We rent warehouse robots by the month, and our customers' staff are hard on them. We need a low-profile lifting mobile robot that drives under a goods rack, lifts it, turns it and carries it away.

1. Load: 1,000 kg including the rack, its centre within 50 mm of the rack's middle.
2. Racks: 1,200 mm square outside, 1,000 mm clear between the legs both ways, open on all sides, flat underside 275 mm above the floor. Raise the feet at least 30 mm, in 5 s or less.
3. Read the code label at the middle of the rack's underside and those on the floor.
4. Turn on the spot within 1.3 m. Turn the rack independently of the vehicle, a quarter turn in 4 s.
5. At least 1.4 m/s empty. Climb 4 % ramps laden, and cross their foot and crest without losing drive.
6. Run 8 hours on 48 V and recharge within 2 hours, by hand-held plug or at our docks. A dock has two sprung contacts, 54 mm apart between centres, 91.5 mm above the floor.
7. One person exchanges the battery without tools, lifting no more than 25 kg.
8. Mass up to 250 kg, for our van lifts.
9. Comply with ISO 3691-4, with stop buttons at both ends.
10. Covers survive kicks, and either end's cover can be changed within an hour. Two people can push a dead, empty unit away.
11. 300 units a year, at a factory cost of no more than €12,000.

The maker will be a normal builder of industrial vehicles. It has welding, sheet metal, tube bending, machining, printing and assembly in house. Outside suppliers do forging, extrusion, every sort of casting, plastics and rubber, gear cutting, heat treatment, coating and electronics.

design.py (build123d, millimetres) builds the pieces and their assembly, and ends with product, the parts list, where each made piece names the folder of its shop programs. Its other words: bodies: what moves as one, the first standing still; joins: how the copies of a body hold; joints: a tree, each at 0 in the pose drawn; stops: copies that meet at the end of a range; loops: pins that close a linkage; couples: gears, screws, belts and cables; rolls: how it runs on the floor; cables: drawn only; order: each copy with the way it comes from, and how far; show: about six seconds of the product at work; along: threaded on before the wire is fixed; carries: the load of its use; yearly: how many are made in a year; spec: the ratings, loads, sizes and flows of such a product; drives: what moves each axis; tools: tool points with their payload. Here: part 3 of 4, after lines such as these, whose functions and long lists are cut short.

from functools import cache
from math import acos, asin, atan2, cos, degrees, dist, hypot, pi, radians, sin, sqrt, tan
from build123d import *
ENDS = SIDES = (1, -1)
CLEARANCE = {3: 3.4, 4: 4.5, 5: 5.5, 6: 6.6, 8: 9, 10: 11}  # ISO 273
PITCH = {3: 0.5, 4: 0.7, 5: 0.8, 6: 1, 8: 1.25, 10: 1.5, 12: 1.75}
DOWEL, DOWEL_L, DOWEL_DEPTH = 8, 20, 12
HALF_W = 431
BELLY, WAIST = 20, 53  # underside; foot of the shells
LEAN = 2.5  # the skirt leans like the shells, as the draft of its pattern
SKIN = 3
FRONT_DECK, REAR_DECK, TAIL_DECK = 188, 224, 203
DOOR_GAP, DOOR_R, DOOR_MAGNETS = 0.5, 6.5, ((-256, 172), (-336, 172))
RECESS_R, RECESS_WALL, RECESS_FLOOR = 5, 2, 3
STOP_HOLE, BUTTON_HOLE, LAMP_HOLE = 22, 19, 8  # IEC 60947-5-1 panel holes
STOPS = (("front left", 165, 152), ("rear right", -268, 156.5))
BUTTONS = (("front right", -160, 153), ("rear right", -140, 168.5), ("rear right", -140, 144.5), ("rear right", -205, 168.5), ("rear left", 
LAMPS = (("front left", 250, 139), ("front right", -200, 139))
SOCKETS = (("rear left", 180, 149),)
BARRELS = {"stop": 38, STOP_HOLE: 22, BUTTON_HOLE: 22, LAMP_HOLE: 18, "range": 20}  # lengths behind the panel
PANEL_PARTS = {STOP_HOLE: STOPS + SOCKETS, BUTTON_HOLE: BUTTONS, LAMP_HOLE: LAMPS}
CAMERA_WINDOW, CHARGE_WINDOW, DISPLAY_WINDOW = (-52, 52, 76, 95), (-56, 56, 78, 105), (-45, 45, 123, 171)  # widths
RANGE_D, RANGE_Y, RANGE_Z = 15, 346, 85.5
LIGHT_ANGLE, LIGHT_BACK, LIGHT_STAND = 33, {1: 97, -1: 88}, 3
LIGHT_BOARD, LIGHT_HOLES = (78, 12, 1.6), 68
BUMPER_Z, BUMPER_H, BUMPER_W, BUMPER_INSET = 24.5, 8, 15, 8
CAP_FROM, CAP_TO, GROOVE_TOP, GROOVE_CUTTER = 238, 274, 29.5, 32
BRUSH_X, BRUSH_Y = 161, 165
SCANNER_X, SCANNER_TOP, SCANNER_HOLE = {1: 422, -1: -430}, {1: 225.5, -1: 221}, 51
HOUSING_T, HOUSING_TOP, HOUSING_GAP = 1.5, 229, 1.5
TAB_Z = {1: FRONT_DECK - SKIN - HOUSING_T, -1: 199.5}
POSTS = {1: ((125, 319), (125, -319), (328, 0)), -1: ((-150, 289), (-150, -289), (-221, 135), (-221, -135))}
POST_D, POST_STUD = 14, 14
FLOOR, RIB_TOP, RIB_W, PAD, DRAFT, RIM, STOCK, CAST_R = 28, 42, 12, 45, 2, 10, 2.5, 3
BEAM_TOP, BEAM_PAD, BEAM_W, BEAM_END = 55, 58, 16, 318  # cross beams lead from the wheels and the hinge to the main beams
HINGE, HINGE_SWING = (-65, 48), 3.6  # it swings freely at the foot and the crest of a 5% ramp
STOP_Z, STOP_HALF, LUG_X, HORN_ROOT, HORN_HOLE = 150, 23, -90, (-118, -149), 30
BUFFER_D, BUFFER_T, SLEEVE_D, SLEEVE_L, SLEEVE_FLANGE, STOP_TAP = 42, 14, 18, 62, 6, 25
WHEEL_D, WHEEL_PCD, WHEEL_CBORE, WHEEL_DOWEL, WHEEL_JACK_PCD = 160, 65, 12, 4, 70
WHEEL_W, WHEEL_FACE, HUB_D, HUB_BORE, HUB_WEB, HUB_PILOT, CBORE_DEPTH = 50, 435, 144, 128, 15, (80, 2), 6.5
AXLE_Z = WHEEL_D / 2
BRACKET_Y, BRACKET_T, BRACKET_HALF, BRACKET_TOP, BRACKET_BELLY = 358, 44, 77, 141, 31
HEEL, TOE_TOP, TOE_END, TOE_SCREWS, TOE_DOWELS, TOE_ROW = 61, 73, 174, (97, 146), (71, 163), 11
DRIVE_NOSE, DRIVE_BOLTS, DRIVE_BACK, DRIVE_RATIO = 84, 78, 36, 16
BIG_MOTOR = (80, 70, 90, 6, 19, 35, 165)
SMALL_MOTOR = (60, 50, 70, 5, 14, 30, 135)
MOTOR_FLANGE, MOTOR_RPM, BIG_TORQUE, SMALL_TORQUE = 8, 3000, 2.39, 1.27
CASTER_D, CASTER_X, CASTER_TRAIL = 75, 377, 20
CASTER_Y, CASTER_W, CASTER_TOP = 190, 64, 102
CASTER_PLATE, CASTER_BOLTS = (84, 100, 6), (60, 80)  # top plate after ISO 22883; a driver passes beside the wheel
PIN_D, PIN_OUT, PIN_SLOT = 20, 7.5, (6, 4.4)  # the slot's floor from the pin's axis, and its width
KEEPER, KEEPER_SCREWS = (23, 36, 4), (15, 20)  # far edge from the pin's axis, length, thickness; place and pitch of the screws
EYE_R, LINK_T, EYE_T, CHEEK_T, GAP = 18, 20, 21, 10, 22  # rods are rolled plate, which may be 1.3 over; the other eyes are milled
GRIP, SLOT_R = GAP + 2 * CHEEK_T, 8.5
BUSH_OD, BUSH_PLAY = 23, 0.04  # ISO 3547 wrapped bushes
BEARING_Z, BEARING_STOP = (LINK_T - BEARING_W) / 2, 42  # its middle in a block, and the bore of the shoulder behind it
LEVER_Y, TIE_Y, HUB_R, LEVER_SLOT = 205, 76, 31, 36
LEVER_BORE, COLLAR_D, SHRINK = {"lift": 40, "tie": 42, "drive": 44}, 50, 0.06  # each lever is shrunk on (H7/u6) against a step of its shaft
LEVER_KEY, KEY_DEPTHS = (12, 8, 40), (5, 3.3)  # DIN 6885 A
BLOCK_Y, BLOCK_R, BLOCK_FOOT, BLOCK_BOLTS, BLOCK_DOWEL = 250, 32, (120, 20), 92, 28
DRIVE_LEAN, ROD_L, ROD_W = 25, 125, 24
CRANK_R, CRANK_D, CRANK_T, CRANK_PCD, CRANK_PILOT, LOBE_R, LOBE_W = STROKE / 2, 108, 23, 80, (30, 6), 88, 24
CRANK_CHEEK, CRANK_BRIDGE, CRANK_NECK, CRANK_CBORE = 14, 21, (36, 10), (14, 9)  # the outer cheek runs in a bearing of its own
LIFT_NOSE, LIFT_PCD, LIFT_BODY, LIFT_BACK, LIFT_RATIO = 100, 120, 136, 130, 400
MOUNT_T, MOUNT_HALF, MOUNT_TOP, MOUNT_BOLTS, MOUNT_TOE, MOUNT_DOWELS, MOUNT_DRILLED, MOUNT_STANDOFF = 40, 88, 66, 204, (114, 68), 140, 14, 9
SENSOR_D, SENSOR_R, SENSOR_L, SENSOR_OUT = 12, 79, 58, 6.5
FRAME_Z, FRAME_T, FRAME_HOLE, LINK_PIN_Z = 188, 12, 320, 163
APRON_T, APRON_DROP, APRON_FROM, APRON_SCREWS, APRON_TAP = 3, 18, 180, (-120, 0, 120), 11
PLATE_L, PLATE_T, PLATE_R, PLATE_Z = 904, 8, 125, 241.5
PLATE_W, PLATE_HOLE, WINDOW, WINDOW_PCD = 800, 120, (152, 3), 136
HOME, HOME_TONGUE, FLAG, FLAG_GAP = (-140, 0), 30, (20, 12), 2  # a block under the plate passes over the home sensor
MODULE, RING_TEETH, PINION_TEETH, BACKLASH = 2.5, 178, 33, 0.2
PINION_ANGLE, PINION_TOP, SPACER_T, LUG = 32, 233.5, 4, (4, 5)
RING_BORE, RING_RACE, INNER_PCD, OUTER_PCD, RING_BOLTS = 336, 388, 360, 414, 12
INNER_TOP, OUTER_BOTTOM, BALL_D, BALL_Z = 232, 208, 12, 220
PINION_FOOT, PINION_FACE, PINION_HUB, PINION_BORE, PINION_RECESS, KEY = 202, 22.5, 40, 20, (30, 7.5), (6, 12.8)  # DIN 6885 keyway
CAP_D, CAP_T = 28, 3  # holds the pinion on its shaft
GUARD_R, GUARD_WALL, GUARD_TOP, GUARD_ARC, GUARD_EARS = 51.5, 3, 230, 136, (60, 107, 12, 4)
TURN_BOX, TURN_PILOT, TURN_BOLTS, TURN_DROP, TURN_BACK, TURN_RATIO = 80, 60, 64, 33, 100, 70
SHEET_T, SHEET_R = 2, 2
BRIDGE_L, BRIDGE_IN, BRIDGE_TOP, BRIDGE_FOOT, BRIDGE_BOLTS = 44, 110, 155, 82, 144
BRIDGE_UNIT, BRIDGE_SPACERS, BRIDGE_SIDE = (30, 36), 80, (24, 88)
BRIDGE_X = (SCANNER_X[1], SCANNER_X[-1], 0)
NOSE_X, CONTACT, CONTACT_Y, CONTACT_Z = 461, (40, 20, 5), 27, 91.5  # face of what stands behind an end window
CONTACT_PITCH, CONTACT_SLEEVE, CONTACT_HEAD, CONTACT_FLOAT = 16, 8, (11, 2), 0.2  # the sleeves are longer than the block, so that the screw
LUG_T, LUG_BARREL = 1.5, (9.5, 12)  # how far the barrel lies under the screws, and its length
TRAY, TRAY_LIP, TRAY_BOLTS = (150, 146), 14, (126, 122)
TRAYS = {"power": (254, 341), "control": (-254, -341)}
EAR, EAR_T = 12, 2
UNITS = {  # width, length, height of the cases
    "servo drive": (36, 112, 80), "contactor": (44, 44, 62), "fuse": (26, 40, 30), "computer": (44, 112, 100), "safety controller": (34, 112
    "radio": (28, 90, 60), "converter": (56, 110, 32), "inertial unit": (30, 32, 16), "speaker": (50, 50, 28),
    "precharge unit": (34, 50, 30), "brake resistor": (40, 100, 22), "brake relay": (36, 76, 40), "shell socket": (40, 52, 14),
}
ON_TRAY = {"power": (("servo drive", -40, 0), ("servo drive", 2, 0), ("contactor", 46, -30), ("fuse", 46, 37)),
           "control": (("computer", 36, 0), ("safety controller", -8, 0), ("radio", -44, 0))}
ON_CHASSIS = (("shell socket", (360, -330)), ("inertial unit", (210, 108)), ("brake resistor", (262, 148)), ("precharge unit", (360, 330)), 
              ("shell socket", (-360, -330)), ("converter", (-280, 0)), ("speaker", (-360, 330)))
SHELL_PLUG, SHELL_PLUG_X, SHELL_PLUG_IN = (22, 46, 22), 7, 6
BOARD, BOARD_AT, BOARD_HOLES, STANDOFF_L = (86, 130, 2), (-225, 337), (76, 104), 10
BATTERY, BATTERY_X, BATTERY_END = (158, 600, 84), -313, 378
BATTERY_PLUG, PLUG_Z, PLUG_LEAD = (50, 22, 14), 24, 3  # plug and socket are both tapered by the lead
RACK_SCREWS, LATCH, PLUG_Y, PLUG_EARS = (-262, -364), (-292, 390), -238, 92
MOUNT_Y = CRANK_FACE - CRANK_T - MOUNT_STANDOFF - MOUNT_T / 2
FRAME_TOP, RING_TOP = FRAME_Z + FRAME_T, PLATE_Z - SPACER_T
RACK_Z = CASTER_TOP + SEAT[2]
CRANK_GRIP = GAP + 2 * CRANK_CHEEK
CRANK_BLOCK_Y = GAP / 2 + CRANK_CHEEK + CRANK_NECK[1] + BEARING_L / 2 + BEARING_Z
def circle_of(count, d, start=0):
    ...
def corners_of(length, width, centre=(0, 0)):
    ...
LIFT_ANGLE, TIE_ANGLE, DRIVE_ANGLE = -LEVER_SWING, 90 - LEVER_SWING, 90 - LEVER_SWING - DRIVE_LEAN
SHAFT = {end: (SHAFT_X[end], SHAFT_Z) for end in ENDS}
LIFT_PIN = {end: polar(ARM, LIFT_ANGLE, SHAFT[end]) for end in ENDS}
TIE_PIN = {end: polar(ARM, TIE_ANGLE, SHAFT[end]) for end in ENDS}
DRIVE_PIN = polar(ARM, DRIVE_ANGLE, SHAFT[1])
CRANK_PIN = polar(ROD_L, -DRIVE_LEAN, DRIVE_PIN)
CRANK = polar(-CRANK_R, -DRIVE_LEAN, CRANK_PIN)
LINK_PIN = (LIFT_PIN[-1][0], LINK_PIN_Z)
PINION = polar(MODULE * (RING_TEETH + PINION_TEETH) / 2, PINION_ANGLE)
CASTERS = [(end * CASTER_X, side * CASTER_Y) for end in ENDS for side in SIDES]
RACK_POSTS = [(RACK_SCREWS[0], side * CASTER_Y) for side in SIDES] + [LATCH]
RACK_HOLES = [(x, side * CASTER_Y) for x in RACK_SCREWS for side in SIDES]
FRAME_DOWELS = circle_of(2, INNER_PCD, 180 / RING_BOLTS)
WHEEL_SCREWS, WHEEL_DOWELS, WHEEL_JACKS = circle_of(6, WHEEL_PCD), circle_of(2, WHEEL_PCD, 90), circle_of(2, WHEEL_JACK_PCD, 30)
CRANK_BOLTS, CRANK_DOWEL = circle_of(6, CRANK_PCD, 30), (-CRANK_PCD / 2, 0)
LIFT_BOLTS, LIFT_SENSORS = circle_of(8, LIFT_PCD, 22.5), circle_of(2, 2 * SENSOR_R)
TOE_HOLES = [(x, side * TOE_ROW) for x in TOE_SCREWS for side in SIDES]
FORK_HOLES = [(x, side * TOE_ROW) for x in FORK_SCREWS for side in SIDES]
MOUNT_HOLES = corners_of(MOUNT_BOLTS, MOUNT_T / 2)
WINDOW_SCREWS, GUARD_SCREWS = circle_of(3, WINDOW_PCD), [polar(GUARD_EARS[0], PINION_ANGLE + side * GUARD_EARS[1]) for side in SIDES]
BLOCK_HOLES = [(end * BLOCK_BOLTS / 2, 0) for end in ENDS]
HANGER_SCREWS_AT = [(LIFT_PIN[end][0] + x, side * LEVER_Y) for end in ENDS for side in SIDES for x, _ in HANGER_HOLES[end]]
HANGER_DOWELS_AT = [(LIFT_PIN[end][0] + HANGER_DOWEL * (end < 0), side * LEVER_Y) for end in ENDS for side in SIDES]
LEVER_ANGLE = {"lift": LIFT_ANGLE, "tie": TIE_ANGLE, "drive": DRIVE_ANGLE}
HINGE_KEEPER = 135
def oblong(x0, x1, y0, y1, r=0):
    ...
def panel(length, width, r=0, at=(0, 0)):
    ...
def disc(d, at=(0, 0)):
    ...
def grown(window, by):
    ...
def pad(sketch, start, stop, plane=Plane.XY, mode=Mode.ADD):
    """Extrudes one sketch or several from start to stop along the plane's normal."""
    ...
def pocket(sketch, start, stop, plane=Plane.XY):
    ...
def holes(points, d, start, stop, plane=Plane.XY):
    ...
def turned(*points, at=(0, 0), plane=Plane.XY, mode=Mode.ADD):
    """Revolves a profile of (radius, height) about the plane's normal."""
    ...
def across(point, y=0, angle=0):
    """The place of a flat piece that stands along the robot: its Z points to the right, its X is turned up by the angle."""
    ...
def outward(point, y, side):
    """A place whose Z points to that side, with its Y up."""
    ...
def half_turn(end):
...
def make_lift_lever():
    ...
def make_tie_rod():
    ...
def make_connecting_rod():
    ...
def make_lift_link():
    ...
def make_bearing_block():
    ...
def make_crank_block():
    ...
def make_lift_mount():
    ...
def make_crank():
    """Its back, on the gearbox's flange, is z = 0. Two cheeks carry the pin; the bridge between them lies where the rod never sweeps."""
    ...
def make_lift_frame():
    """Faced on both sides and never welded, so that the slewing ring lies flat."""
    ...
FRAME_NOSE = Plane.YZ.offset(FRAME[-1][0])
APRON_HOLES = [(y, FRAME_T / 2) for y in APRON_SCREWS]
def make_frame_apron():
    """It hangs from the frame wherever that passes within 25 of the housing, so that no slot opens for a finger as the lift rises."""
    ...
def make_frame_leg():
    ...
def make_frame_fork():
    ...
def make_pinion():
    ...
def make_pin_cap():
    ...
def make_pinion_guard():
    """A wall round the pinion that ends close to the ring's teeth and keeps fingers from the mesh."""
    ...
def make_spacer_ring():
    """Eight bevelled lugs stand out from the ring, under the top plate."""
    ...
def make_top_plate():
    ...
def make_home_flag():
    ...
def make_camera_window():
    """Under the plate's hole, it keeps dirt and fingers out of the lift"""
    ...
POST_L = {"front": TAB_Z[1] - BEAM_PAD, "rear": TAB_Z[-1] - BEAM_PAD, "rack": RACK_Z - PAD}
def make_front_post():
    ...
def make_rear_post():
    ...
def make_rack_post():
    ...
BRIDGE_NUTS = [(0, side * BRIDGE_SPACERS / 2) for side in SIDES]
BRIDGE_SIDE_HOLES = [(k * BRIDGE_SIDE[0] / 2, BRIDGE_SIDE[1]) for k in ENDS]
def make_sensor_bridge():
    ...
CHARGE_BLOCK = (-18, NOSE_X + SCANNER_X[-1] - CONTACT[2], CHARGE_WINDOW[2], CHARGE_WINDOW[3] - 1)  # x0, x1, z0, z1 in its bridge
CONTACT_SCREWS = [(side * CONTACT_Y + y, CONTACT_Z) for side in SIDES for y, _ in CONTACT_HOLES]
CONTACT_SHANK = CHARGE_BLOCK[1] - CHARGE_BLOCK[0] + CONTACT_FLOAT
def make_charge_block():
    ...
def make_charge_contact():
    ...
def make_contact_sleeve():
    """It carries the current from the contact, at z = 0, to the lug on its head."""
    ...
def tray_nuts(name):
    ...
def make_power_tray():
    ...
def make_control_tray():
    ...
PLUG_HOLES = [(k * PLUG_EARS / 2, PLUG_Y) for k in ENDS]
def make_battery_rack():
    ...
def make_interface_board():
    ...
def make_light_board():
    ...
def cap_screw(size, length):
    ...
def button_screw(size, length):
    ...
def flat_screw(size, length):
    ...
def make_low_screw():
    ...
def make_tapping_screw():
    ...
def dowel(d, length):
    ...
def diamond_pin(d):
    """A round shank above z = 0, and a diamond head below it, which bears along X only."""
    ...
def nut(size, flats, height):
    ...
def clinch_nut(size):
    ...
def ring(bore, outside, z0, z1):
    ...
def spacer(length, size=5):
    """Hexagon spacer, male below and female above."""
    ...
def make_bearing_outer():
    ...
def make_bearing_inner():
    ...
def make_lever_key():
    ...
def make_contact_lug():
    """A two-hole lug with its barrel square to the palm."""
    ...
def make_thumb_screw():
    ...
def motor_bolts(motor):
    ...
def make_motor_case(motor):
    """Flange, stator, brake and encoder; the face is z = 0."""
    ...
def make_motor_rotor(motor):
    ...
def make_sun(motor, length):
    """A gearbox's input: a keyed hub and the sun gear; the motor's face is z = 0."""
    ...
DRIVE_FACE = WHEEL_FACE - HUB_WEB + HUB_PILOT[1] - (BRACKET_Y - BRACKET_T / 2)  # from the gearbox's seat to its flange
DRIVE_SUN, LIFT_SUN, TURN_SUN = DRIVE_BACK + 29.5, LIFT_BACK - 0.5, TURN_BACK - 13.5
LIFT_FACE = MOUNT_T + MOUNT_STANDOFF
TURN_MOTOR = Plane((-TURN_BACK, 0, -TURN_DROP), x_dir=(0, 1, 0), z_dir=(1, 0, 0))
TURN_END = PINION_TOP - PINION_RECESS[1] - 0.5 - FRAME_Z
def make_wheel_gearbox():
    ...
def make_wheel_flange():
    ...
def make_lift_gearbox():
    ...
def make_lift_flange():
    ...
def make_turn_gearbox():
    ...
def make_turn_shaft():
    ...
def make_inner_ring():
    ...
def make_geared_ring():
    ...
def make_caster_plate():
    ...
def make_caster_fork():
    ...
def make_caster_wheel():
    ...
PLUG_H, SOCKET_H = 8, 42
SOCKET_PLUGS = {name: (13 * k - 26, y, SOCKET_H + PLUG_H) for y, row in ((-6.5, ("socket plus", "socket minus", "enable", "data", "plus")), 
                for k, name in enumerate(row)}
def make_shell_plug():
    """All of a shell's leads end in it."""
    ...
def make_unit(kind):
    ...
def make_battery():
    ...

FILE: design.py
def make_battery_socket():
    """Its insert floats by 2 in the case, which is drawn as one with it"""
    face, (plug_w, plug_h, plug_l) = BATTERY_END - BATTERY[1] - PLUG_Y, BATTERY_PLUG
    with BuildPart() as part:
        pad(oblong(-36, 36, -14, face, 2), 0, SOCKET_H)
        pocket(panel(plug_w + 0.2, plug_h + 0.2, 4, (0, PLUG_Z)), -face, plug_l + 1 - face, Plane.XZ)
        chamfer(part.faces().sort_by(Axis.Y)[-1].inner_wires()[0].edges(), PLUG_LEAD)
        pad(oblong(-54, 54, -10, 10, 3), 0, 4)
        pad([panel(9, 14, 1, plug[:2]) for plug in SOCKET_PLUGS.values()], SOCKET_H, SOCKET_H + PLUG_H)
        holes([(x, 0) for x, _ in PLUG_HOLES], CLEARANCE[4], 0, 4)
    return part.part


def make_scanner(end):
    deck, top = {1: FRONT_DECK, -1: TAIL_DECK}[end] - BRIDGE_TOP, SCANNER_TOP[end] - BRIDGE_TOP
    foot, crown = {1: (45, 40), -1: (48, 46)}[end]
    with BuildPart() as part:
        pad(panel(50, 50, 5), 0, deck - SKIN - 3)
        turned((0, 0), (24.5, 0), (24.5, deck + 3), (foot / 2, deck + 3), (crown / 2, top, 1), (0, top))
        if end > 0:  # screw bosses on the hood's flange, and a mark on each side of its crown
            pad([disc(4, point) for point in circle_of(4, foot - 1, 45)], deck + 3, deck + 6)
            pocket([panel(3, 4, at=(0, side * crown / 2)) for side in SIDES], top - 2.5, top)
        else:  # two grooves round the foot of the rotor
            for z in (deck + 1, deck + 3.5):
                turned((23, z), (25, z), (25, z + 1), (23, z + 1), mode=Mode.SUBTRACT)
        holes(corners_of(*BRIDGE_UNIT), 3, 0, 8)
    return part.part


def make_rack_camera():
    with BuildPart() as part:
        pad(panel(BRIDGE_L, 50, 4), 0, 34)
        turned((0, 34), (21, 34), (21, 42), (12, 42), (11, 50), (8, 50), (7, 48), (0, 48))  # ring lamp and lens
        holes(corners_of(*BRIDGE_UNIT), 3, 0, 8)
    return part.part


def between_legs():
    """The case of a unit that is screwed between the legs of a bridge."""
    pad(panel(BRIDGE_L - 4, BRIDGE_IN, 2), BRIDGE_SIDE[1] - 14, BRIDGE_SIDE[1] + 14)
    for side in SIDES:
        holes(BRIDGE_SIDE_HOLES, 4, side * BRIDGE_IN / 2, side * (BRIDGE_IN / 2 - 10), Plane.XZ)


def make_floor_camera():
    with BuildPart() as part:
        between_legs()
        turned((0, 75), (20, 75), (20, 64), (12, 64), (11, 56), (8, 56), (7, 58), (0, 58))  # ring lamp and lens
    return part.part


def make_depth_camera():
    face = NOSE_X - SCANNER_X[1]
    with BuildPart() as part:
        between_legs()
        pad(oblong(*grown(CAMERA_WINDOW, 1), RECESS_R), BRIDGE_L / 2 - 3, face, Plane.YZ)
        holes([(y, (CAMERA_WINDOW[2] + CAMERA_WINDOW[3]) / 2) for y in (-34, 0, 34)], 11, face - 1.5, face, Plane.YZ)
    return part.part


def make_display():
    with BuildPart() as part:
        pad(oblong(*grown(DISPLAY_WINDOW, -0.1), RECESS_R - 0.1), 0, 6, Plane.YZ)
    return part.part


def make_range_sensor():
    with BuildPart() as part:
        turned((0, -1), (5.5, -1), (6, 0), (RANGE_D / 2, 0), (RANGE_D / 2, -BARRELS["range"]), (0, -BARRELS["range"]))
    return part.part


def make_stop_button():
    with BuildPart() as part:
        turned((0, -BARRELS["stop"]), (STOP_HOLE / 2, -BARRELS["stop"]), (STOP_HOLE / 2, 0), (14, 0), (14, 3), (9, 3), (9, 8), (15, 8, 1), (15, 16, 5), (0, 18))
    return part.part


def panel_part(d):
    """A flush button, socket or lamp with a threaded barrel."""
    length = BARRELS[d]
    with BuildPart() as part:
        turned((0, -length), (d / 2, -length), (d / 2, 0), (d / 2 + 1.5, 0), (d / 2 + 1.5, 1), (d / 2, 2), (d / 2 - 2, 2), (d / 2 - 2, 1.2), (0, 1.2))
    return part.part


# ---------------------------------------------------------------- places

OVER = Rot(180, 0, 0)
CORNERS = [(end, side) for end in ENDS for side in SIDES]


def at(points, z, place=Location()):
    return [place * Pos(*point[:2], z) for point in points]


def under(points, z, place=Location()):
    return [spot * OVER for spot in at(points, z, place)]


DRIVES = [outward((0, AXLE_Z), side * (BRACKET_Y - BRACKET_T / 2), side) for side in SIDES]
WHEELS = [drive * Pos(0, 0, DRIVE_FACE + HUB_WEB - HUB_PILOT[1]) for drive in DRIVES]
LIFT_DRIVE = outward(CRANK, MOUNT_Y - MOUNT_T / 2, 1)
LIFT_OUTPUT = across(CRANK, MOUNT_Y - MOUNT_T / 2, -DRIVE_LEAN) * OVER
CRANK_PLACE = LIFT_OUTPUT * Pos(0, 0, LIFT_FACE)
TURN_DRIVE = Pos(*PINION, FRAME_Z)
PINION_TURN = 180 + PINION_ANGLE - (-PINION_ANGLE % (360 / RING_TEETH)) * RING_TEETH / PINION_TEETH - 180 / PINION_TEETH
BIG_MOTORS = [drive * Pos(0, 0, -DRIVE_BACK) * half_turn(-side) for drive, side in zip(DRIVES, SIDES)] + [LIFT_DRIVE * Pos(0, 0, -LIFT_BACK) * Rot(0, 0, 90)]
TURN_MOTOR_PLACE = TURN_DRIVE * TURN_MOTOR.location

# Each pivot: where it is, the middle of its fork, the side of its keeper, and the way from the pin to the keeper. The last is the crank's
PIVOTS = ([(HINGE, side * BRACKET_Y, -side, HINGE_KEEPER) for side in SIDES] + [(DRIVE_PIN, 0, 1, DRIVE_ANGLE + 180)]
          + [(TIE_PIN[end], side * TIE_Y, side, TIE_ANGLE + 180) for end, side in CORNERS]
          + [(LIFT_PIN[end], side * LEVER_Y, -side, LIFT_ANGLE + 180) for end, side in CORNERS]
          + [(LINK_PIN, side * LEVER_Y, -side, 90) for side in SIDES] + [(CRANK_PIN, 0, 1, -DRIVE_LEAN)])
PINS = [outward(point, y + side * (CRANK_GRIP if point == CRANK_PIN else GRIP) / 2, side) * Rot(0, 0, 180 - way if side > 0 else way) for point, y, side, way in PIVOTS]
BUSHES = [across(point, y) for point, y, *_ in PIVOTS]
PINION_CAP = Pos(*PINION, PINION_TOP - PINION_RECESS[1])
STOP_SEATS = [Plane((LUG_X, side * BRACKET_Y, STOP_Z), z_dir=(-1, 0, 0)).location for side in SIDES]
SHAFTS = {end: across(SHAFT[end], 0, TIE_ANGLE) * OVER for end in ENDS}
LEVERS = [(end, kind, y) for end in ENDS for kind, y in KEY_SEATS if end > 0 or kind != "drive"]
BLOCKS = [outward(SHAFT[end], side * BLOCK_Y, -side) for end, side in CORNERS] + [outward(CRANK, CRANK_BLOCK_Y, -1)]
BEARINGS = [block * Pos(0, 0, BEARING_Z) for block in BLOCKS]
BRIDGES = [Pos(x, 0, 0) * half_turn(-1 if x < 0 else 1) for x in BRIDGE_X]
SENSORS = [outward((CRANK[0] + x, CRANK[1] + z), MOUNT_Y, 1) for x, z in LIFT_SENSORS] + [Pos(*HOME, FRAME_Z + FRAME_T / 2)]
RANGES = [Plane.YZ.offset(skin_x(RANGE_Y, RANGE_Z) - 1).location * Pos(side * RANGE_Y, RANGE_Z) for side in SIDES]
DISPLAY = Pos(-skin_x(0, DISPLAY_WINDOW[3]), 0, 0)
SENSOR_GRIPS, SENSOR_OUTS = (MOUNT_T, MOUNT_T, FRAME_T), (SENSOR_OUT, SENSOR_OUT, PLATE_Z - FLAG[1] - FLAG_GAP - FRAME_TOP)
CAP_PLACES = [Pos(end * (CAP_FROM + CAP_TO) / 2, side * (HALF_W - BUMPER_INSET)) * half_turn(side) for end, side in CORNERS]
LIGHT_PLACES = [light_plane(end, side).location * Pos(0, 0, -LIGHT_STAND - LIGHT_BOARD[2]) for end, side in CORNERS]
CONTACT_FACE = BRIDGES[1] * Plane.YZ.offset(CHARGE_BLOCK[1]).location
CONTACT_PADS, LUG_FACE = [(side * CONTACT_Y, CONTACT_Z) for side in SIDES], -CONTACT_SHANK - CONTACT_HEAD[1]
BOARD_PLACE = Pos(*BOARD_AT, PAD + STANDOFF_L)
UNIT_PLACES = [(kind, Pos(TRAYS[name][0] + x, TRAYS[name][1] + y, PAD + SHEET_T)) for name, row in ON_TRAY.items() for kind, x, y in row]
TRAY_UNITS = len(UNIT_PLACES)
UNIT_PLACES += [(kind, Pos(*point, PAD)) for kind, point in ON_CHASSIS]
SHELL_PLUGS = [place * Pos(0, 0, UNITS[kind][2] - SHELL_PLUG_IN) for kind, place in UNIT_PLACES if kind == "shell socket"]
DECK_SCREWS = [(*point, spot_level(point[0])) for end in ENDS for point in deck_screws(end)]
ARCH = Pos(0, lean_at(AXLE_Z) - HALF_W, AXLE_Z) * Rot(90 - LEAN, 0, 0)


def fitted(places, piece):
    return [piece.moved(place) for place in places]


def units(kind):
    return fitted([place for name, place in UNIT_PLACES if name == kind], make_unit(kind))


def lever_places(kind):
    return [across(SHAFT[end], y, LEVER_ANGLE[kind]) for end, name, y in LEVERS if name == kind]


def panel_nuts(d):
    return fitted([in_recess(*spot) * Pos(0, 0, -RECESS_FLOOR) for spot in PANEL_PARTS[d]], ring(d, d + 4, -4, 0))


if __name__ == "__main__":
    assembly = Compound(children=[
        Location() * make_front_chassis(),  # Front chassis-1
        Location() * make_rear_chassis(),  # Rear chassis-1
        *fitted([Pos(x, y, z - DOWEL_L / 2) for x, y, z in chassis_dowels(1) + chassis_dowels(-1)], dowel(DOWEL, DOWEL_L)),  # Chassis dowel
        *fitted([Pos(end * BRUSH_X, end * BRUSH_Y, BELLY) for end in ENDS], ring(0, 5, -5, FLOOR - BELLY)),  # Earthing brush

        # drive wheels
        *fitted([across((0, AXLE_Z), side * BRACKET_Y) for side in SIDES], make_drive_bracket()),  # Drive bracket
        *fitted([p for side in SIDES for p in at(TOE_HOLES, TOE_TOP, Pos(0, side * BRACKET_Y))], cap_screw(10, 45)),  # Bracket screw
        *fitted(DRIVES, make_wheel_gearbox()),  # Wheel gearbox
        *fitted(DRIVES, make_wheel_flange()),  # Wheel gearbox flange
        *fitted(BIG_MOTORS[:2], make_sun(BIG_MOTOR, DRIVE_SUN)),  # Wheel gearbox sun
        *fitted([p for drive in DRIVES for p in at(corners_of(DRIVE_BOLTS, DRIVE_BOLTS), BRACKET_T, drive)], cap_screw(8, 55)),  # Wheel gearbox screw
        *fitted(BIG_MOTORS, make_motor_case(BIG_MOTOR)),  # Servo motor
        *fitted(BIG_MOTORS, make_motor_rotor(BIG_MOTOR)),  # Servo rotor
        *fitted([p for motor in BIG_MOTORS for p in under(motor_bolts(BIG_MOTOR), -MOTOR_FLANGE, motor)], cap_screw(6, 20)),  # Motor screw
        *fitted(WHEELS, make_wheel_hub()),  # Wheel hub
        *fitted(WHEELS, make_tyre()),  # Tyre
        *fitted([wheel * Pos(*WHEEL_DOWELS[0], HUB_PILOT[1] - HUB_WEB) for wheel in WHEELS], diamond_pin(WHEEL_DOWEL)),  # Wheel dowel
        *fitted([p for wheel in WHEELS for p in at(WHEEL_SCREWS, -CBORE_DEPTH, wheel)], cap_screw(6, 16)),  # Wheel screw
        # chassis hinge
        *fitted([across(HINGE, side * BRACKET_Y) for side in SIDES], make_hinge_fork()),  # Hinge fork
        *fitted([p for side in SIDES for p in at(FORK_HOLES, TOE_TOP, Pos(0, side * BRACKET_Y))], cap_screw(10, 45)),  # Fork screw
        *fitted(STOP_SEATS, make_stop_sleeve()),  # Stop sleeve
        *fitted([seat * Pos(0, 0, z) for z in (0, SLEEVE_L - BUFFER_T) for seat in STOP_SEATS], ring(SLEEVE_D + 1, BUFFER_D, 0, BUFFER_T)),  # Buffer
        *fitted([seat * Pos(0, 0, SLEEVE_L + SLEEVE_FLANGE) for seat in STOP_SEATS], cap_screw(10, 90)),  # Stop screw
        # casters
        *fitted(at(CASTERS, CASTER_TOP), make_caster_seat()),  # Caster seat
        *fitted(at(seat_screws(1) + seat_screws(-1), RACK_Z), flat_screw(8, 25)),  # Seat screw
        *fitted(at(CASTERS, 0), make_caster_plate()),  # Caster plate
        *fitted(at(CASTERS, 0), make_caster_fork()),  # Caster fork
        *fitted([across((x - CASTER_TRAIL, CASTER_D / 2), y) for x, y in CASTERS], make_caster_wheel()),  # Caster wheel
        *fitted([p for point in CASTERS for p in under(corners_of(*CASTER_BOLTS, point), CASTER_TOP - CASTER_PLATE[2])], cap_screw(6, 12)),  # Caster screw
        # lift drive
        across(CRANK, MOUNT_Y) * make_lift_mount(),  # Lift mount-1
        *fitted(at(MOUNT_HOLES, MOUNT_TOE[1], Pos(CRANK[0], MOUNT_Y)), cap_screw(10, 40)),  # Mount screw
        LIFT_DRIVE * make_lift_gearbox(),  # Lift gearbox-1
        LIFT_OUTPUT * make_lift_flange(),  # Lift gearbox flange-1
        BIG_MOTORS[2] * make_sun(BIG_MOTOR, LIFT_SUN),  # Lift gearbox sun-1
        *fitted(at(LIFT_BOLTS, MOUNT_T, LIFT_DRIVE), cap_screw(8, 55)),  # Lift gearbox screw
        CRANK_PLACE * make_crank(),  # Crank-1
        CRANK_PLACE * Pos(*CRANK_DOWEL) * Rot(Z=90) * diamond_pin(DOWEL),  # Crank dowel-1
        *fitted(at(CRANK_BOLTS, CRANK_T - CRANK_CBORE[1], CRANK_PLACE), cap_screw(8, 25)),  # Crank screw
        *fitted([s * Pos(0, 0, grip / 2 + out) for s, grip, out in zip(SENSORS, SENSOR_GRIPS, SENSOR_OUTS)], ring(0, SENSOR_D, -SENSOR_L, 0)),  # Proximity sensor
        *fitted([s * turn * Pos(0, 0, grip / 2) for s, grip in zip(SENSORS, SENSOR_GRIPS) for turn in (Location(), OVER)], nut(SENSOR_D, 17, 4)),  # Sensor nut
        # lift linkage
        *fitted(SHAFTS.values(), make_lever_shaft()),  # Lever shaft
        *fitted([SHAFTS[end] * Pos(LEVER_BORE[kind] / 2 - KEY_DEPTHS[0], 0, y) for end, kind, y in LEVERS], make_lever_key()),  # Lever key
        *fitted(lever_places("drive"), make_drive_lever()),  # Drive lever
        *fitted(lever_places("tie"), make_tie_lever()),  # Tie lever
        *fitted(lever_places("lift"), make_lift_lever()),  # Lift lever
        *fitted(BLOCKS[:-1], make_bearing_block()),  # Bearing block
        BLOCKS[-1] * make_crank_block(),  # Crank block-1
        *fitted(BEARINGS, make_bearing_outer()),  # Bearing outer ring
        *fitted(BEARINGS, make_bearing_inner()),  # Bearing inner ring
        *fitted([Pos(block.position.X + x, block.position.Y, BEAM_PAD + BLOCK_FOOT[1]) for block in BLOCKS for x, _ in BLOCK_HOLES], cap_screw(10, 40)),  # Block screw
        across(DRIVE_PIN, 0, -DRIVE_LEAN) * make_connecting_rod(),  # Connecting rod-1
        *fitted([across(TIE_PIN[-1], side * TIE_Y) for side in SIDES], make_tie_rod()),  # Tie rod
        *fitted([across(LIFT_PIN[-1], side * LEVER_Y, 90) for side in SIDES], make_lift_link()),  # Lift link
        *fitted(BUSHES, ring(PIN_D + BUSH_PLAY, BUSH_OD, -LINK_T / 2, LINK_T / 2)),  # Pivot bush
        *fitted(PINS[:-1], make_pivot_pin()),  # Pivot pin
        PINS[-1] * make_crank_pin(),  # Crank pin-1
        *fitted(PINS, make_pin_keeper()),  # Pin keeper
        *fitted([p for pin in PINS for p in at(keeper_holes(0), KEEPER[2], pin)], button_screw(6, 12)),  # Keeper screw
        # lift frame and turntable
        Pos(0, 0, FRAME_Z) * make_lift_frame(),  # Lift frame-1
        *fitted([across(LIFT_PIN[1], side * LEVER_Y) for side in SIDES], make_frame_leg()),  # Frame leg
        *fitted([across(LINK_PIN, side * LEVER_Y) for side in SIDES], make_frame_fork()),  # Frame fork
        *fitted(at(HANGER_DOWELS_AT, FRAME_Z - DOWEL_L / 2), dowel(DOWEL, DOWEL_L)),  # Frame dowel
        *fitted(at(HANGER_SCREWS_AT, FRAME_TOP), button_screw(10, 30)),  # Frame screw
        Pos(0, 0, FRAME_Z) * make_frame_apron(),  # Frame apron-1
        *fitted(at(APRON_HOLES, APRON_T, Pos(0, 0, FRAME_Z) * FRAME_NOSE.location), flat_screw(4, 12)),  # Apron screw
        TURN_DRIVE * make_turn_gearbox(),  # Turn gearbox-1
        TURN_DRIVE * Rot(0, 0, PINION_TURN) * make_turn_shaft(),  # Turn gearbox shaft-1
        TURN_MOTOR_PLACE * make_sun(SMALL_MOTOR, TURN_SUN),  # Turn gearbox sun-1
        *fitted(at(corners_of(TURN_BOLTS, TURN_BOLTS, PINION), FRAME_TOP), cap_screw(6, 25)),  # Turn gearbox screw
        TURN_MOTOR_PLACE * make_motor_case(SMALL_MOTOR),  # Turn motor-1
        TURN_MOTOR_PLACE * make_motor_rotor(SMALL_MOTOR),  # Turn rotor-1
        *fitted(under(motor_bolts(SMALL_MOTOR), -MOTOR_FLANGE, TURN_MOTOR_PLACE), cap_screw(5, 20)),  # Turn motor screw
        Pos(*PINION, PINION_FOOT) * Rot(0, 0, PINION_TURN) * make_pinion(),  # Pinion-1
        PINION_CAP * make_pin_cap(),  # Pin cap-1
        PINION_CAP * Pos(0, 0, CAP_T) * button_screw(8, 16),  # Cap screw-1
        Pos(*PINION, FRAME_TOP) * make_pinion_guard(),  # Pinion guard-1
        *fitted(at(GUARD_SCREWS, FRAME_TOP + GUARD_EARS[3], Pos(*PINION)), cap_screw(4, 12)),  # Guard screw
        *fitted(at(FRAME_DOWELS, FRAME_TOP - DOWEL_L / 2), dowel(DOWEL, DOWEL_L)),  # Ring dowel
        Pos(0, 0, FRAME_TOP) * make_inner_ring(),  # Slewing inner ring-1
        Pos(0, 0, FRAME_TOP) * make_geared_ring(),  # Slewing geared ring-1
        *fitted(at(circle_of(RING_BOLTS, INNER_PCD), INNER_TOP - 9), cap_screw(8, 35)),  # Ring screw
        Pos(0, 0, RING_TOP) * make_spacer_ring(),  # Spacer ring-1
        Pos(0, 0, PLATE_Z) * make_top_plate(),  # Top plate-1
        *fitted(at(circle_of(RING_BOLTS, OUTER_PCD), PLATE_Z + PLATE_T), flat_screw(8, 25)),  # Plate screw
        Pos(*HOME, PLATE_Z - FLAG[1]) * make_home_flag(),  # Home flag-1
        Pos(*HOME, PLATE_Z + PLATE_T) * flat_screw(6, 20),  # Flag screw-1
        Pos(0, 0, PLATE_Z - WINDOW[1]) * make_camera_window(),  # Camera window-1
        *fitted(under(WINDOW_SCREWS, PLATE_Z - WINDOW[1]), button_screw(4, 10)),  # Window screw
        # sensors
        *fitted(BRIDGES, make_sensor_bridge()),  # Sensor bridge
        *fitted([Pos(x, side * BRIDGE_BOLTS / 2, PAD + SHEET_T) for x in BRIDGE_X for side in SIDES], cap_screw(5, 12)),  # Bridge screw
        *fitted([p for bridge in BRIDGES[:2] for p in under(BRIDGE_NUTS, BRIDGE_TOP - SHEET_T, bridge)], clinch_nut(5)),  # Bridge nut
        BRIDGES[0] * Pos(0, 0, BRIDGE_TOP) * make_scanner(1),  # Navigation scanner-1
        BRIDGES[1] * Pos(0, 0, BRIDGE_TOP) * make_scanner(-1),  # Obstacle scanner-1
        BRIDGES[2] * Pos(0, 0, BRIDGE_TOP) * make_rack_camera(),  # Rack camera-1
        *fitted([p for bridge in BRIDGES for p in under(corners_of(*BRIDGE_UNIT), BRIDGE_TOP - SHEET_T, bridge)], cap_screw(3, 8)),  # Scanner screw
        BRIDGES[0] * make_depth_camera(),  # Depth camera-1
        BRIDGES[1] * make_charge_block(),  # Charge block-1
        BRIDGES[2] * make_floor_camera(),  # Floor camera-1
        *fitted([b * outward(point, side * (BRIDGE_IN / 2 + SHEET_T), side) for b in BRIDGES for side in SIDES for point in BRIDGE_SIDE_HOLES], button_screw(4, 10)),  # Camera screw
        *fitted(at(CONTACT_PADS, 0, CONTACT_FACE), make_charge_contact()),  # Charge contact
        *fitted(at(CONTACT_SCREWS, 0, CONTACT_FACE), make_contact_sleeve()),  # Contact sleeve
        *fitted(at(CONTACT_PADS, LUG_FACE, CONTACT_FACE), make_contact_lug()),  # Contact lug
        *fitted(at(CONTACT_SCREWS, CONTACT[2], CONTACT_FACE), flat_screw(4, 60)),  # Contact screw
        *fitted(under(CONTACT_SCREWS, LUG_FACE - LUG_T, CONTACT_FACE), ring(4.3, 9, 0, 1)),  # Contact washer
        *fitted(under(CONTACT_SCREWS, LUG_FACE - LUG_T - 1, CONTACT_FACE), nut(4, 7, 3.2)),  # Contact nut
        # electrics
        Pos(*TRAYS["power"], PAD) * make_power_tray(),  # Power tray-1
        Pos(*TRAYS["control"], PAD) * make_control_tray(),  # Control tray-1
        *fitted([p for point in TRAYS.values() for p in at(corners_of(*TRAY_BOLTS, point), PAD + SHEET_T)], button_screw(5, 12)),  # Tray screw
        *fitted([p for name, point in TRAYS.items() for p in under(tray_nuts(name), PAD, Pos(*point))], clinch_nut(4)),  # Tray nut
        *units("servo drive"),  # Servo drive
        *units("contactor"),  # Contactor
        *units("fuse"),  # Fuse
        *units("computer"),  # Computer
        *units("safety controller"),  # Safety controller
        *units("radio"),  # Radio
        *units("precharge unit"),  # Precharge unit
        *units("brake resistor"),  # Brake resistor
        *units("brake relay"),  # Brake relay
        *units("shell socket"),  # Shell socket
        *fitted(SHELL_PLUGS, make_shell_plug()),  # Shell plug
        *units("converter"),  # Converter
        *units("inertial unit"),  # Inertial unit
        *units("speaker"),  # Speaker
        *fitted([p for kind, place in UNIT_PLACES[:TRAY_UNITS] for p in at(ears_of(kind), EAR_T, place)], cap_screw(4, 6)),  # Tray unit screw
        *fitted([p for kind, place in UNIT_PLACES[TRAY_UNITS:] for p in at(ears_of(kind), EAR_T, place)], cap_screw(4, 12)),  # Chassis unit screw
        *fitted(at(corners_of(*BOARD_HOLES), -STANDOFF_L, BOARD_PLACE), spacer(STANDOFF_L, 3)),  # Standoff
        BOARD_PLACE * make_interface_board(),  # Interface board-1
        *fitted(at(corners_of(*BOARD_HOLES), BOARD[2], BOARD_PLACE), cap_screw(3, 8)),  # Board screw
        *fitted(at(RACK_POSTS, PAD), make_rack_post()),  # Rack post
        Pos(BATTERY_X, 0, RACK_Z) * make_battery_rack(),  # Battery rack-1
        Pos(BATTERY_X, 0, RACK_Z) * Pos(*PLUG_HOLES[0]) * OVER * clinch_nut(4),  # Socket nut-1
        *fitted(at(RACK_HOLES, RACK_Z + SHEET_T), button_screw(5, 8)),  # Rack screw
        Pos(BATTERY_X, PLUG_Y, RACK_Z + SHEET_T) * make_battery_socket(),  # Battery socket-1
        *fitted(at(PLUG_HOLES, RACK_Z + SHEET_T + 4, Pos(BATTERY_X, 0)), cap_screw(4, 12)),  # Socket screw
        Pos(BATTERY_X, BATTERY_END, RACK_Z + SHEET_T) * make_battery(),  # Battery-1
        Pos(*LATCH, RACK_Z + SHEET_T + 2) * make_thumb_screw(),  # Thumb screw-1
        # covers
        *fitted(at(POSTS[1], BEAM_PAD), make_front_post()),  # Front post
        *fitted(at(POSTS[-1], BEAM_PAD), make_rear_post()),  # Rear post
        Location() * make_front_housing(),  # Front lift housing-1
        Location() * make_rear_housing(),  # Rear lift housing-1
        *fitted(at(POSTS[-1][2:], TAB_Z[-1] + HOUSING_T), button_screw(5, 12)),  # Housing screw
        *fitted(at(POSTS[-1][:2], TAB_Z[-1] + HOUSING_T), spacer(REAR_DECK - SKIN - TAB_Z[-1] - HOUSING_T)),  # Deck spacer
        *fitted(at(deck_screws(1)[-2:], BRIDGE_TOP), spacer(FRONT_DECK - SKIN - BRIDGE_TOP)),  # Nose spacer
        *fitted(at(deck_screws(-1)[-2:], BRIDGE_TOP), spacer(TAIL_DECK - SKIN - BRIDGE_TOP)),  # Tail spacer
        Location() * make_front_shell(),  # Front shell-1
        Location() * make_rear_shell(),  # Rear shell-1
        *fitted([Pos(*point) for point in DECK_SCREWS], make_low_screw()),  # Shell screw
        *fitted([half_turn(-end) * ARCH for end in ENDS], make_arch_trim_a()),  # Arch trim A
        *fitted([half_turn(end) * ARCH for end in ENDS], make_arch_trim_b()),  # Arch trim B
        *fitted([half_turn(-end) * ARCH for end in ENDS], make_arch_foot_a()),  # Arch foot A
        *fitted([half_turn(end) * ARCH for end in ENDS], make_arch_foot_b()),  # Arch foot B
        Location() * make_front_left_bezel(),  # Front left bezel-1
        Location() * make_front_right_bezel(),  # Front right bezel-1
        Location() * make_rear_left_bezel(),  # Rear left bezel-1
        Location() * make_rear_right_bezel(),  # Rear right bezel-1
        *fitted([in_recess(*spot) for spot in STOPS], make_stop_button()),  # Stop button
        *fitted([in_recess(*spot) for spot in SOCKETS], panel_part(STOP_HOLE)),  # Charge socket
        *fitted([in_recess(*spot) for spot in BUTTONS], panel_part(BUTTON_HOLE)),  # Push button
        *fitted([in_recess(*spot) for spot in LAMPS], panel_part(LAMP_HOLE)),  # Pilot lamp
        *panel_nuts(STOP_HOLE),  # Large panel nut
        *panel_nuts(BUTTON_HOLE),  # Button nut
        *panel_nuts(LAMP_HOLE),  # Lamp nut
        DISPLAY * make_display(),  # Display-1
        *fitted(RANGES, make_range_sensor()),  # Range sensor
        Location() * make_front_left_lens(),  # Front left lens-1
        Location() * make_front_right_lens(),  # Front right lens-1
        Location() * make_rear_left_lens(),  # Rear left lens-1
        Location() * make_rear_right_lens(),  # Rear right lens-1
        *fitted(LIGHT_PLACES, make_light_board()),  # Light board
        *fitted([p for place in LIGHT_PLACES for p in under([(k * LIGHT_HOLES / 2, 0) for k in ENDS], 0, place)], make_tapping_screw()),  # Light screw
        Location() * make_battery_door(),  # Battery door-1
        *fitted([outward(point, BATTERY_END, 1) for point in DOOR_MAGNETS], ring(0, 12, 0, 3)),  # Door magnet
        *fitted([half_turn(end) for end in ENDS], make_bumper()),  # Bumper
        *fitted(CAP_PLACES, make_bumper_cap()),  # Bumper cap
        *fitted([place * outward((0, BUMPER_Z), BUMPER_W - 4, 1) for place in CAP_PLACES], button_screw(3, 16)),  # Bumper screw
    ])


# ---------------------------------------------------------------- the product

def c(name, *numbers):
    """Copies of a piece by their numbers."""
    return [f"{name}-{n}" for n in numbers or (1,)]


def run(name, first, last):
    return c(name, *range(first, last + 1))


def batch(name, k, count):
    """The k-th lot of so many copies, counted from 1."""
    return run(name, (k - 1) * count + 1, k * count)


def made(name, material, finish, **more):
    return {name: {"folder": name.lower().replace(" ", "_"), "material": material, "finish": finish, **more}}


def bought(name, what, finish=None, grams=None, **more):
    return {name: {"bought": what, **({"finish": finish} if finish else {}), **({"grams": grams} if grams else {}), **more}}


def threads(points, d, z0, z1, male=False, pitch=None, place=Location()):
    return [{"male": male, "d": d, "pitch": pitch or PITCH[d], "from": list((place * Pos(*p, z0)).position), "to": list((place * Pos(*p, z1)).position)} for p in points]


def motor_threads(motor, place):
    return threads(motor_bolts(motor), motor[3], 0, 14, place=place)


AXIS = [(0, 0)]
LEG_THREADS = [t for side in SIDES for t in threads(BRIDGE_SIDE_HOLES, 4, side * BRIDGE_IN / 2, side * (BRIDGE_IN / 2 - 10), place=Plane.XZ.location)]
TOP_THREADS = threads(corners_of(*BRIDGE_UNIT), 3, 0, 8)
WHITE, GREY, DARK, BLACK = "#f2f2f2 paint", "#4a4a4c paint", "#343436 paint", "black plastic"
CAST, ALLOY, S355, ZINC = "aluminium A356", "aluminium 6061-T6", "structural steel S355", "zinc steel"
SERVO = "servo motor 48 V 750 W, 2.39 N m, 3000 rpm, 80 mm frame, with 24 V spring brake and encoder"
TURN_SERVO = "servo motor 48 V 400 W, 1.27 N m, 3000 rpm, 60 mm frame, with 24 V spring brake and encoder"
WHEEL_GEARBOX = "planetary wheel gearbox 16:1, 75 N m, 150 peak, 400 kg, sealed, with its own wheel bearings"
LIFT_GEARBOX = "planetary gearbox 400:1, three stages, 136 mm, 500 N m, 800 peak, flange output on taper roller bearings for 8 kN radial and 600 N m tilting"
TURN_GEARBOX = "right-angle planetary gearbox 70:1, 80 N m, 128 peak, keyed shaft"
SLEWING_RING = "sealed four-point ball slewing ring, 336 bore, 178 outer teeth of module 2.5"
CASTER = "twin-wheel swivel castor 75 mm, two 27 mm treads of hard polyurethane (75 Shore D), 550 kg"
BEARING = "spherical plain bearing GE 30 UK, 30 x 47 x 22, PTFE lined, 65 kN"
SHELL_CONNECTOR = "keyed 24-pole connector with latch, 60 V, 2 x 30 A and 22 x 3 A"
FIELDS = "with protective fields on two monitored safety outputs (OSSD)"

# Screws in metal threads go in with medium thread locker; those of the shells and the camera window have a dry nylon patch instead,
# which leaves ABS and acrylic unharmed. Neither is listed as a join
SCREWS = {
    "Chassis dowel": "ISO2338 8x20", "Ring dowel": "ISO2338 8x20", "Frame dowel": "ISO2338 8x20",
    "Stop screw": "ISO4762 M10x90", "Bracket screw": "ISO4762 M10x45", "Fork screw": "ISO4762 M10x45", "Mount screw": "ISO4762 M10x40", "Block screw": "ISO4762 M10x40",
    "Wheel gearbox screw": "ISO4762 M8x55", "Lift gearbox screw": "ISO4762 M8x55", "Ring screw": "ISO4762 M8x35",
    "Crank screw": "ISO4762 M8x25", "Turn gearbox screw": "ISO4762 M6x25", "Motor screw": "ISO4762 M6x20",
    "Turn motor screw": "ISO4762 M5x20", "Bridge screw": "ISO4762 M5x12", "Chassis unit screw": "ISO4762 M4x12",
    "Socket screw": "ISO4762 M4x12", "Tray unit screw": "ISO4762 M4x6", "Scanner screw": "ISO4762 M3x8", "Board screw": "ISO4762 M3x8",
    "Seat screw": "ISO10642 M8x25", "Plate screw": "ISO10642 M8x25", "Flag screw": "ISO10642 M6x20", "Apron screw": "ISO10642 M4x12",
    "Caster screw": "ISO4762 M6x12", "Guard screw": "ISO4762 M4x12", "Frame screw": "ISO7380 M10x30", "Keeper screw": "ISO7380 M6x12",
    "Cap screw": "ISO7380 M8x16", "Tray screw": "ISO7380 M5x12", "Window screw": "ISO7380 M4x10", "Rack screw": "ISO7380 M5x8",
    "Housing screw": "ISO7380 M5x12", "Camera screw": "ISO7380 M4x10", "Bumper screw": "ISO7380 M3x16", "Light screw": "TAPPING 2.9x9.5",
    "Contact nut": "ISO4032 M4", "Socket nut": "CLINCH M4", "Tray nut": "CLINCH M4", "Bridge nut": "CLINCH M5", "Door magnet": "MAGNET 12x3",
}

PIECES = {name: {"bought": what} for name, what in SCREWS.items()}

for piece in (
    made("Front chassis", CAST, DARK, threads=threads(POSTS[1], 8, BEAM_PAD, BEAM_PAD - POST_STUD - 3)),
    made("Rear chassis", CAST, DARK, threads=threads(POSTS[-1], 8, BEAM_PAD, BEAM_PAD - POST_STUD - 3) + threads(RACK_POSTS, 8, PAD, BELLY)),
    made("Front shell", "ABS", WHITE), made("Rear shell", "ABS", WHITE), made("Battery door", "ABS", WHITE),
    made("Front lift housing", "steel DC01", DARK), made("Rear lift housing", "steel DC01", DARK),
    made("Arch trim A", "ABS", GREY), made("Arch trim B", "ABS", GREY),
    made("Arch foot A", "PA12", GREY), made("Arch foot B", "PA12", GREY), made("Bumper cap", "PA12", DARK), made("Pinion guard", "PA12", DARK),
    made("Front left bezel", "ABS", GREY), made("Front right bezel", "ABS", GREY), made("Rear left bezel", "ABS", WHITE), made("Rear right bezel", "ABS", WHITE),
    *(made(f"{end} {side} lens", "resin", "#58e000 plastic") for end in ("Front", "Rear") for side in ("left", "right")),
    made("Drive bracket", ALLOY, "black anodised aluminium"), made("Hinge fork", ALLOY, "black anodised aluminium"), made("Lift mount", ALLOY, "aluminium"),
    made("Wheel hub", ALLOY, DARK), made("Tyre", "TPU", "#303032 plastic"),
    made("Stop sleeve", "free-cutting steel 11SMnPb30", ZINC), made("Caster seat", S355, ZINC),
    *(made(name, "alloy steel 42CrMo4", "steel") for name in ("Pivot pin", "Crank pin")), made("Pin keeper", S355, ZINC),
    made("Lever shaft", "steel C45", "blackened steel"), *(made(f"{kind.capitalize()} lever", S355, "blackened steel") for kind in LEVER_BORE),
    made("Crank", "alloy steel 42CrMo4", "blackened steel"), made("Bearing block", S355, ZINC), made("Crank block", S355, ZINC),
    made("Tie rod", "steel C45", ZINC), made("Connecting rod", "steel C45", ZINC), made("Lift link", "steel C45", ZINC),
    made("Lift frame", S355, GREY), made("Frame leg", S355, ZINC), made("Frame fork", S355, ZINC), made("Frame apron", "steel DC01", GREY),
    made("Pin cap", S355, ZINC), made("Home flag", S355, ZINC),
    made("Pinion", "alloy steel 42CrMo4", "blackened steel"), made("Spacer ring", S355, DARK), made("Top plate", S355, GREY), made("Camera window", "acrylic", "clear"),
    *(made(f"{name.capitalize()} post", ALLOY, "aluminium", threads=threads(AXIS, 8, -2.5, -POST_STUD, True) + threads(AXIS, 5, length, length - 13)) for name, length in POST_L.items()),
    made("Sensor bridge", "steel DC01", ZINC), made("Charge block", "phenolic laminate", BLACK), made("Charge contact", "copper", "nickel"), made("Contact sleeve", "brass C360", "nickel"),
    *(made(name, "galvanised steel DX51D", ZINC) for name in ("Power tray", "Control tray", "Battery rack")),
    made("Interface board", "FR4", "green"), made("Light board", "FR4", "white"),
    bought("Wheel screw", "ISO4762 M6x16", "blackened steel"), bought("Contact screw", "ISO10642 M4x60", "brass", material="brass C360"),
    bought("Wheel dowel", "hardened diamond locating pin, round shank 4 p6 x 12, diamond head 3.96 x 7 with lands of 1 mm", "steel", 1.6),
    bought("Crank dowel", "hardened diamond locating pin, round shank 6 p6 x 9, shouldered diamond head 7.96 x 9.5 with lands of 2 mm", "steel", 4.5),
    bought("Contact washer", "conical spring washer M4, DIN 6796, drawn flat", "stainless steel", 0.4),
    bought("Contact lug", "two-hole crimp lug 6 mm2, M4 at 16 mm, tinned", "nickel", 8, material="copper"),
    bought("Shell screw", "ultra-low head socket screw M5 x 10, head 9 x 1.5", "stainless steel", 2, threads=threads(AXIS, 5, 0, -10, True)),
    bought("Servo motor", SERVO, "black paint", 2700), bought("Servo rotor", SERVO, "steel", 800),
    bought("Turn motor", TURN_SERVO, "black paint", 1400), bought("Turn rotor", TURN_SERVO, "steel", 400),
    bought("Wheel gearbox", WHEEL_GEARBOX, "blackened steel", 2900, threads=threads(corners_of(DRIVE_BOLTS, DRIVE_BOLTS), 8, 0, -14) + motor_threads(BIG_MOTOR, Pos(0, 0, -DRIVE_BACK))),
    bought("Wheel gearbox flange", WHEEL_GEARBOX, "steel", 1400, threads=threads(WHEEL_SCREWS, 6, DRIVE_FACE, DRIVE_FACE - 13)),
    bought("Wheel gearbox sun", WHEEL_GEARBOX, "steel", 200),
    bought("Lift gearbox", LIFT_GEARBOX, "#2f5c9e paint", 8300, threads=threads(LIFT_BOLTS, 8, 0, -18) + motor_threads(BIG_MOTOR, Pos(0, 0, -LIFT_BACK))),
    bought("Lift gearbox flange", LIFT_GEARBOX, "steel", 2000, threads=threads(CRANK_BOLTS, 8, LIFT_FACE, LIFT_FACE - 14)),
    bought("Lift gearbox sun", LIFT_GEARBOX, "steel", 200),
    bought("Turn gearbox", TURN_GEARBOX, "#2f5c9e paint", 2900, threads=threads(corners_of(TURN_BOLTS, TURN_BOLTS), 6, 0, -14) + motor_threads(SMALL_MOTOR, TURN_MOTOR.location)),
    bought("Turn gearbox shaft", TURN_GEARBOX, "steel", 350, threads=threads(AXIS, 8, TURN_END, TURN_END - 17)),
    bought("Turn gearbox sun", TURN_GEARBOX, "steel", 130),
    bought("Slewing inner ring", SLEWING_RING, "steel", 7000),
    bought("Slewing geared ring", SLEWING_RING, "blackened steel", 8300, threads=threads(circle_of(RING_BOLTS, OUTER_PCD), 8, RING_TOP - FRAME_TOP, RING_TOP - FRAME_TOP - 18)),
    bought("Caster plate", CASTER, ZINC, 580), bought("Caster fork", CASTER, "blackened steel", 460), bought("Caster wheel", CASTER, "#2a2a2c plastic", 780),
    bought("Pivot bush", "wrapped bronze-backed PTFE bush 20 x 23 x 20, ISO 3547", "bronze", 16, material="phosphor bronze"),
    bought("Bearing outer ring", BEARING, "steel", 85), bought("Bearing inner ring", BEARING, "steel", 75),
    bought("Lever key", "parallel key 12 x 8 x 40, DIN 6885 A", "steel", 28),
    bought("Buffer", "polyurethane buffer ring 42 x 19 x 14, 70 Shore D", BLACK, 19, material="rubber"),
    bought("Earthing brush", "antistatic carbon brush, M5", "steel", 2, threads=threads(AXIS, 5, 0, FLOOR - BELLY, True)),  # its bristles, which trail on the floor, are left out
    bought("Proximity sensor", "inductive proximity sensor M12 x 1, 24 V, 4 mm", "nickel", 30, threads=threads(AXIS, SENSOR_D, 0, 2 - SENSOR_L, True, 1)),
    bought("Sensor nut", "lock nut M12 x 1, 17 across flats", "nickel", 4, threads=threads(AXIS, SENSOR_D, 0, 4, pitch=1)),
    bought("Navigation scanner", f"laser scanner 270 degrees, 30 m, 24 V 4 W, Ethernet, {FIELDS}", BLACK, 180, threads=TOP_THREADS),
    bought("Obstacle scanner", f"obstacle laser scanner 180 degrees, 5 m, 24 V 3 W, Ethernet, {FIELDS}", BLACK, 150, threads=TOP_THREADS),
    bought("Rack camera", "code reading camera with ring lamp, 24 V 4 W, Ethernet, upward", BLACK, 170, threads=TOP_THREADS),
    bought("Floor camera", "code reading camera with ring lamp, 24 V 5 W, Ethernet, downward", BLACK, 260, threads=LEG_THREADS),
    bought("Depth camera", "depth camera 24 V 4 W, Ethernet", BLACK, 280, threads=LEG_THREADS),
    bought("Range sensor", "ultrasonic range sensor 15 mm, 24 V", BLACK, 12), bought("Display", "status display 3.5 in, 5 V 1 W, serial", BLACK, 45),
    bought("Servo drive", "two-axis servo drive 48 V, 2 x 25 A, 75 A peak, CANopen, with brake outputs, braking chopper, encoder outputs and safe torque off", "aluminium", 750),
    bought("Contactor", "DC contactor 48 V 100 A with mirror contact, 24 V coil with economiser", BLACK, 350), bought("Fuse", "bolt-down fuse 58 V 80 A in its holder", BLACK, 60),
    bought("Precharge unit", "precharge module 60 V: 24 V relay, 22 ohm 25 W resistor and fuse", BLACK, 90),
    bought("Brake resistor", "braking resistor 2 ohm 100 W in an aluminium case, with thermal switch", "aluminium", 190),
    bought("Brake relay", "relay module 24 V, two change-over contacts 6 A, with free-wheeling diodes and a lithium battery of its own, 6 Wh at 24 V 1 A, charged from the supply", "light grey plastic", 170),
    bought("Shell socket", SHELL_CONNECTOR, BLACK, 45), bought("Shell plug", SHELL_CONNECTOR, "light grey plastic", 35),
    bought("Converter", "DC converter 48 V to 24 V 240 W", "aluminium", 480),
    bought("Computer", "fanless navigation computer 24 V 25 W, six Ethernet ports that feed 24 V, four CAN ports", "dark grey paint", 950),
    bought("Safety controller", "two-channel safety controller 24 V 5 W, with speed monitor and CAN", "yellow plastic", 380),
    bought("Radio", "Wi-Fi client 24 V 4 W with two antennas", "light grey plastic", 260), bought("Inertial unit", "six-axis inertial sensor 24 V, CAN", "aluminium", 35),
    bought("Speaker", "voice alarm speaker 24 V 3 W", BLACK, 90),
    # the pack's material is that of its case, which the door's magnets hold on to
    bought("Battery", "lithium iron phosphate battery pack 48 V 40 Ah in a steel case, with management board, protection, thermistor, remote on/off and a lockable two-pole 63 A breaker",
           "#27507a paint", 18500, material="mild steel S235"),
    bought("Battery socket", "floating blind-mating battery socket 80 V 100 A, gathers 3 mm, with a fused 10 A pair and signal pins", BLACK, 140),
    bought("Thumb screw", "knurled thumb screw M5 x 12, DIN 464", "steel", 14, threads=threads(AXIS, 5, 0, -12, True)),
    bought("Stop button", "emergency stop button 22 mm, two break contacts, 24 V", "red plastic", 45, threads=threads(AXIS, STOP_HOLE, 0, -14, True, 1)),
    bought("Charge socket", "capped charging socket 22 mm, 60 V 30 A", BLACK, 35, threads=threads(AXIS, STOP_HOLE, 0, -14, True, 1)),
    bought("Push button", "push button 19 mm, two contacts, 24 V", "stainless steel", 20, threads=threads(AXIS, BUTTON_HOLE, 0, -14, True, 1)),
    bought("Pilot lamp", "pilot lamp 8 mm, 24 V", "stainless steel", 5, threads=threads(AXIS, LAMP_HOLE, 0, -14, True, 1)),
    *(bought(name, f"panel ring nut M{d} x 1", "nickel", d // 5, threads=threads(AXIS, d, 0, -4, pitch=1)) for name, d in zip(("Large panel nut", "Button nut", "Lamp nut"), PANEL_PARTS)),
    *(bought(f"{name} spacer", f"hexagon spacer M5 x {length}, male and female", "nickel", length // 3, threads=threads(AXIS, 5, 0, -8, True) + threads(AXIS, 5, length, length - 12))
      for name, length in (("Deck", 20), ("Nose", 30), ("Tail", 45))),
    bought("Standoff", f"hexagon spacer M3 x {STANDOFF_L}, male and female", "nickel", 2, threads=threads(AXIS, 3, 0, -6, True) + threads(AXIS, 3, STANDOFF_L, STANDOFF_L - 7)),
    bought("Bumper", "rubber safety edge 8 x 15 with its contact strip, self-adhesive, 24 V", "#303032 plastic", 150, material="rubber EPDM"),
):
    PIECES.update(piece)

# Bodies
HANDS = ("left", "right")
CASTER_NAMES = [f"{end} {side} caster" for end in ("front", "rear") for side in HANDS]
CORNER_NAMES = [f"{end} {side}" for end in ("Front", "Rear") for side in HANDS]
FRONT_DOWELS, REAR_DOWELS = len(chassis_dowels(1)), len(chassis_dowels(-1))


def pin(*numbers):
    """Pins by the numbers of their pivots, each with its keeper and two screws."""
    return [name for n in numbers for name in (c("Pivot pin", n) if n < len(PIVOTS) else c("Crank pin")) + c("Pin keeper", n) + batch("Keeper screw", n, 2)]


def lever(n):
    """The n-th of all levers."""
    kind = LEVERS[n - 1][1]
    return c(f"{kind.capitalize()} lever", sum(other == kind for _, other, _ in LEVERS[:n]))


def shaft_set(k):
    numbers = [n for n, (end, _, _) in enumerate(LEVERS, 1) if end == ENDS[k - 1]]
    return c("Lever shaft", k) + [name for n in numbers for name in lever(n) + c("Lever key", n)] + batch("Bearing inner ring", k, 2)


def light(k):
    return c(f"{CORNER_NAMES[k - 1]} lens") + c("Light board", k) + batch("Light screw", k, 2)


BODIES = {
    "front half": c("Front chassis"),
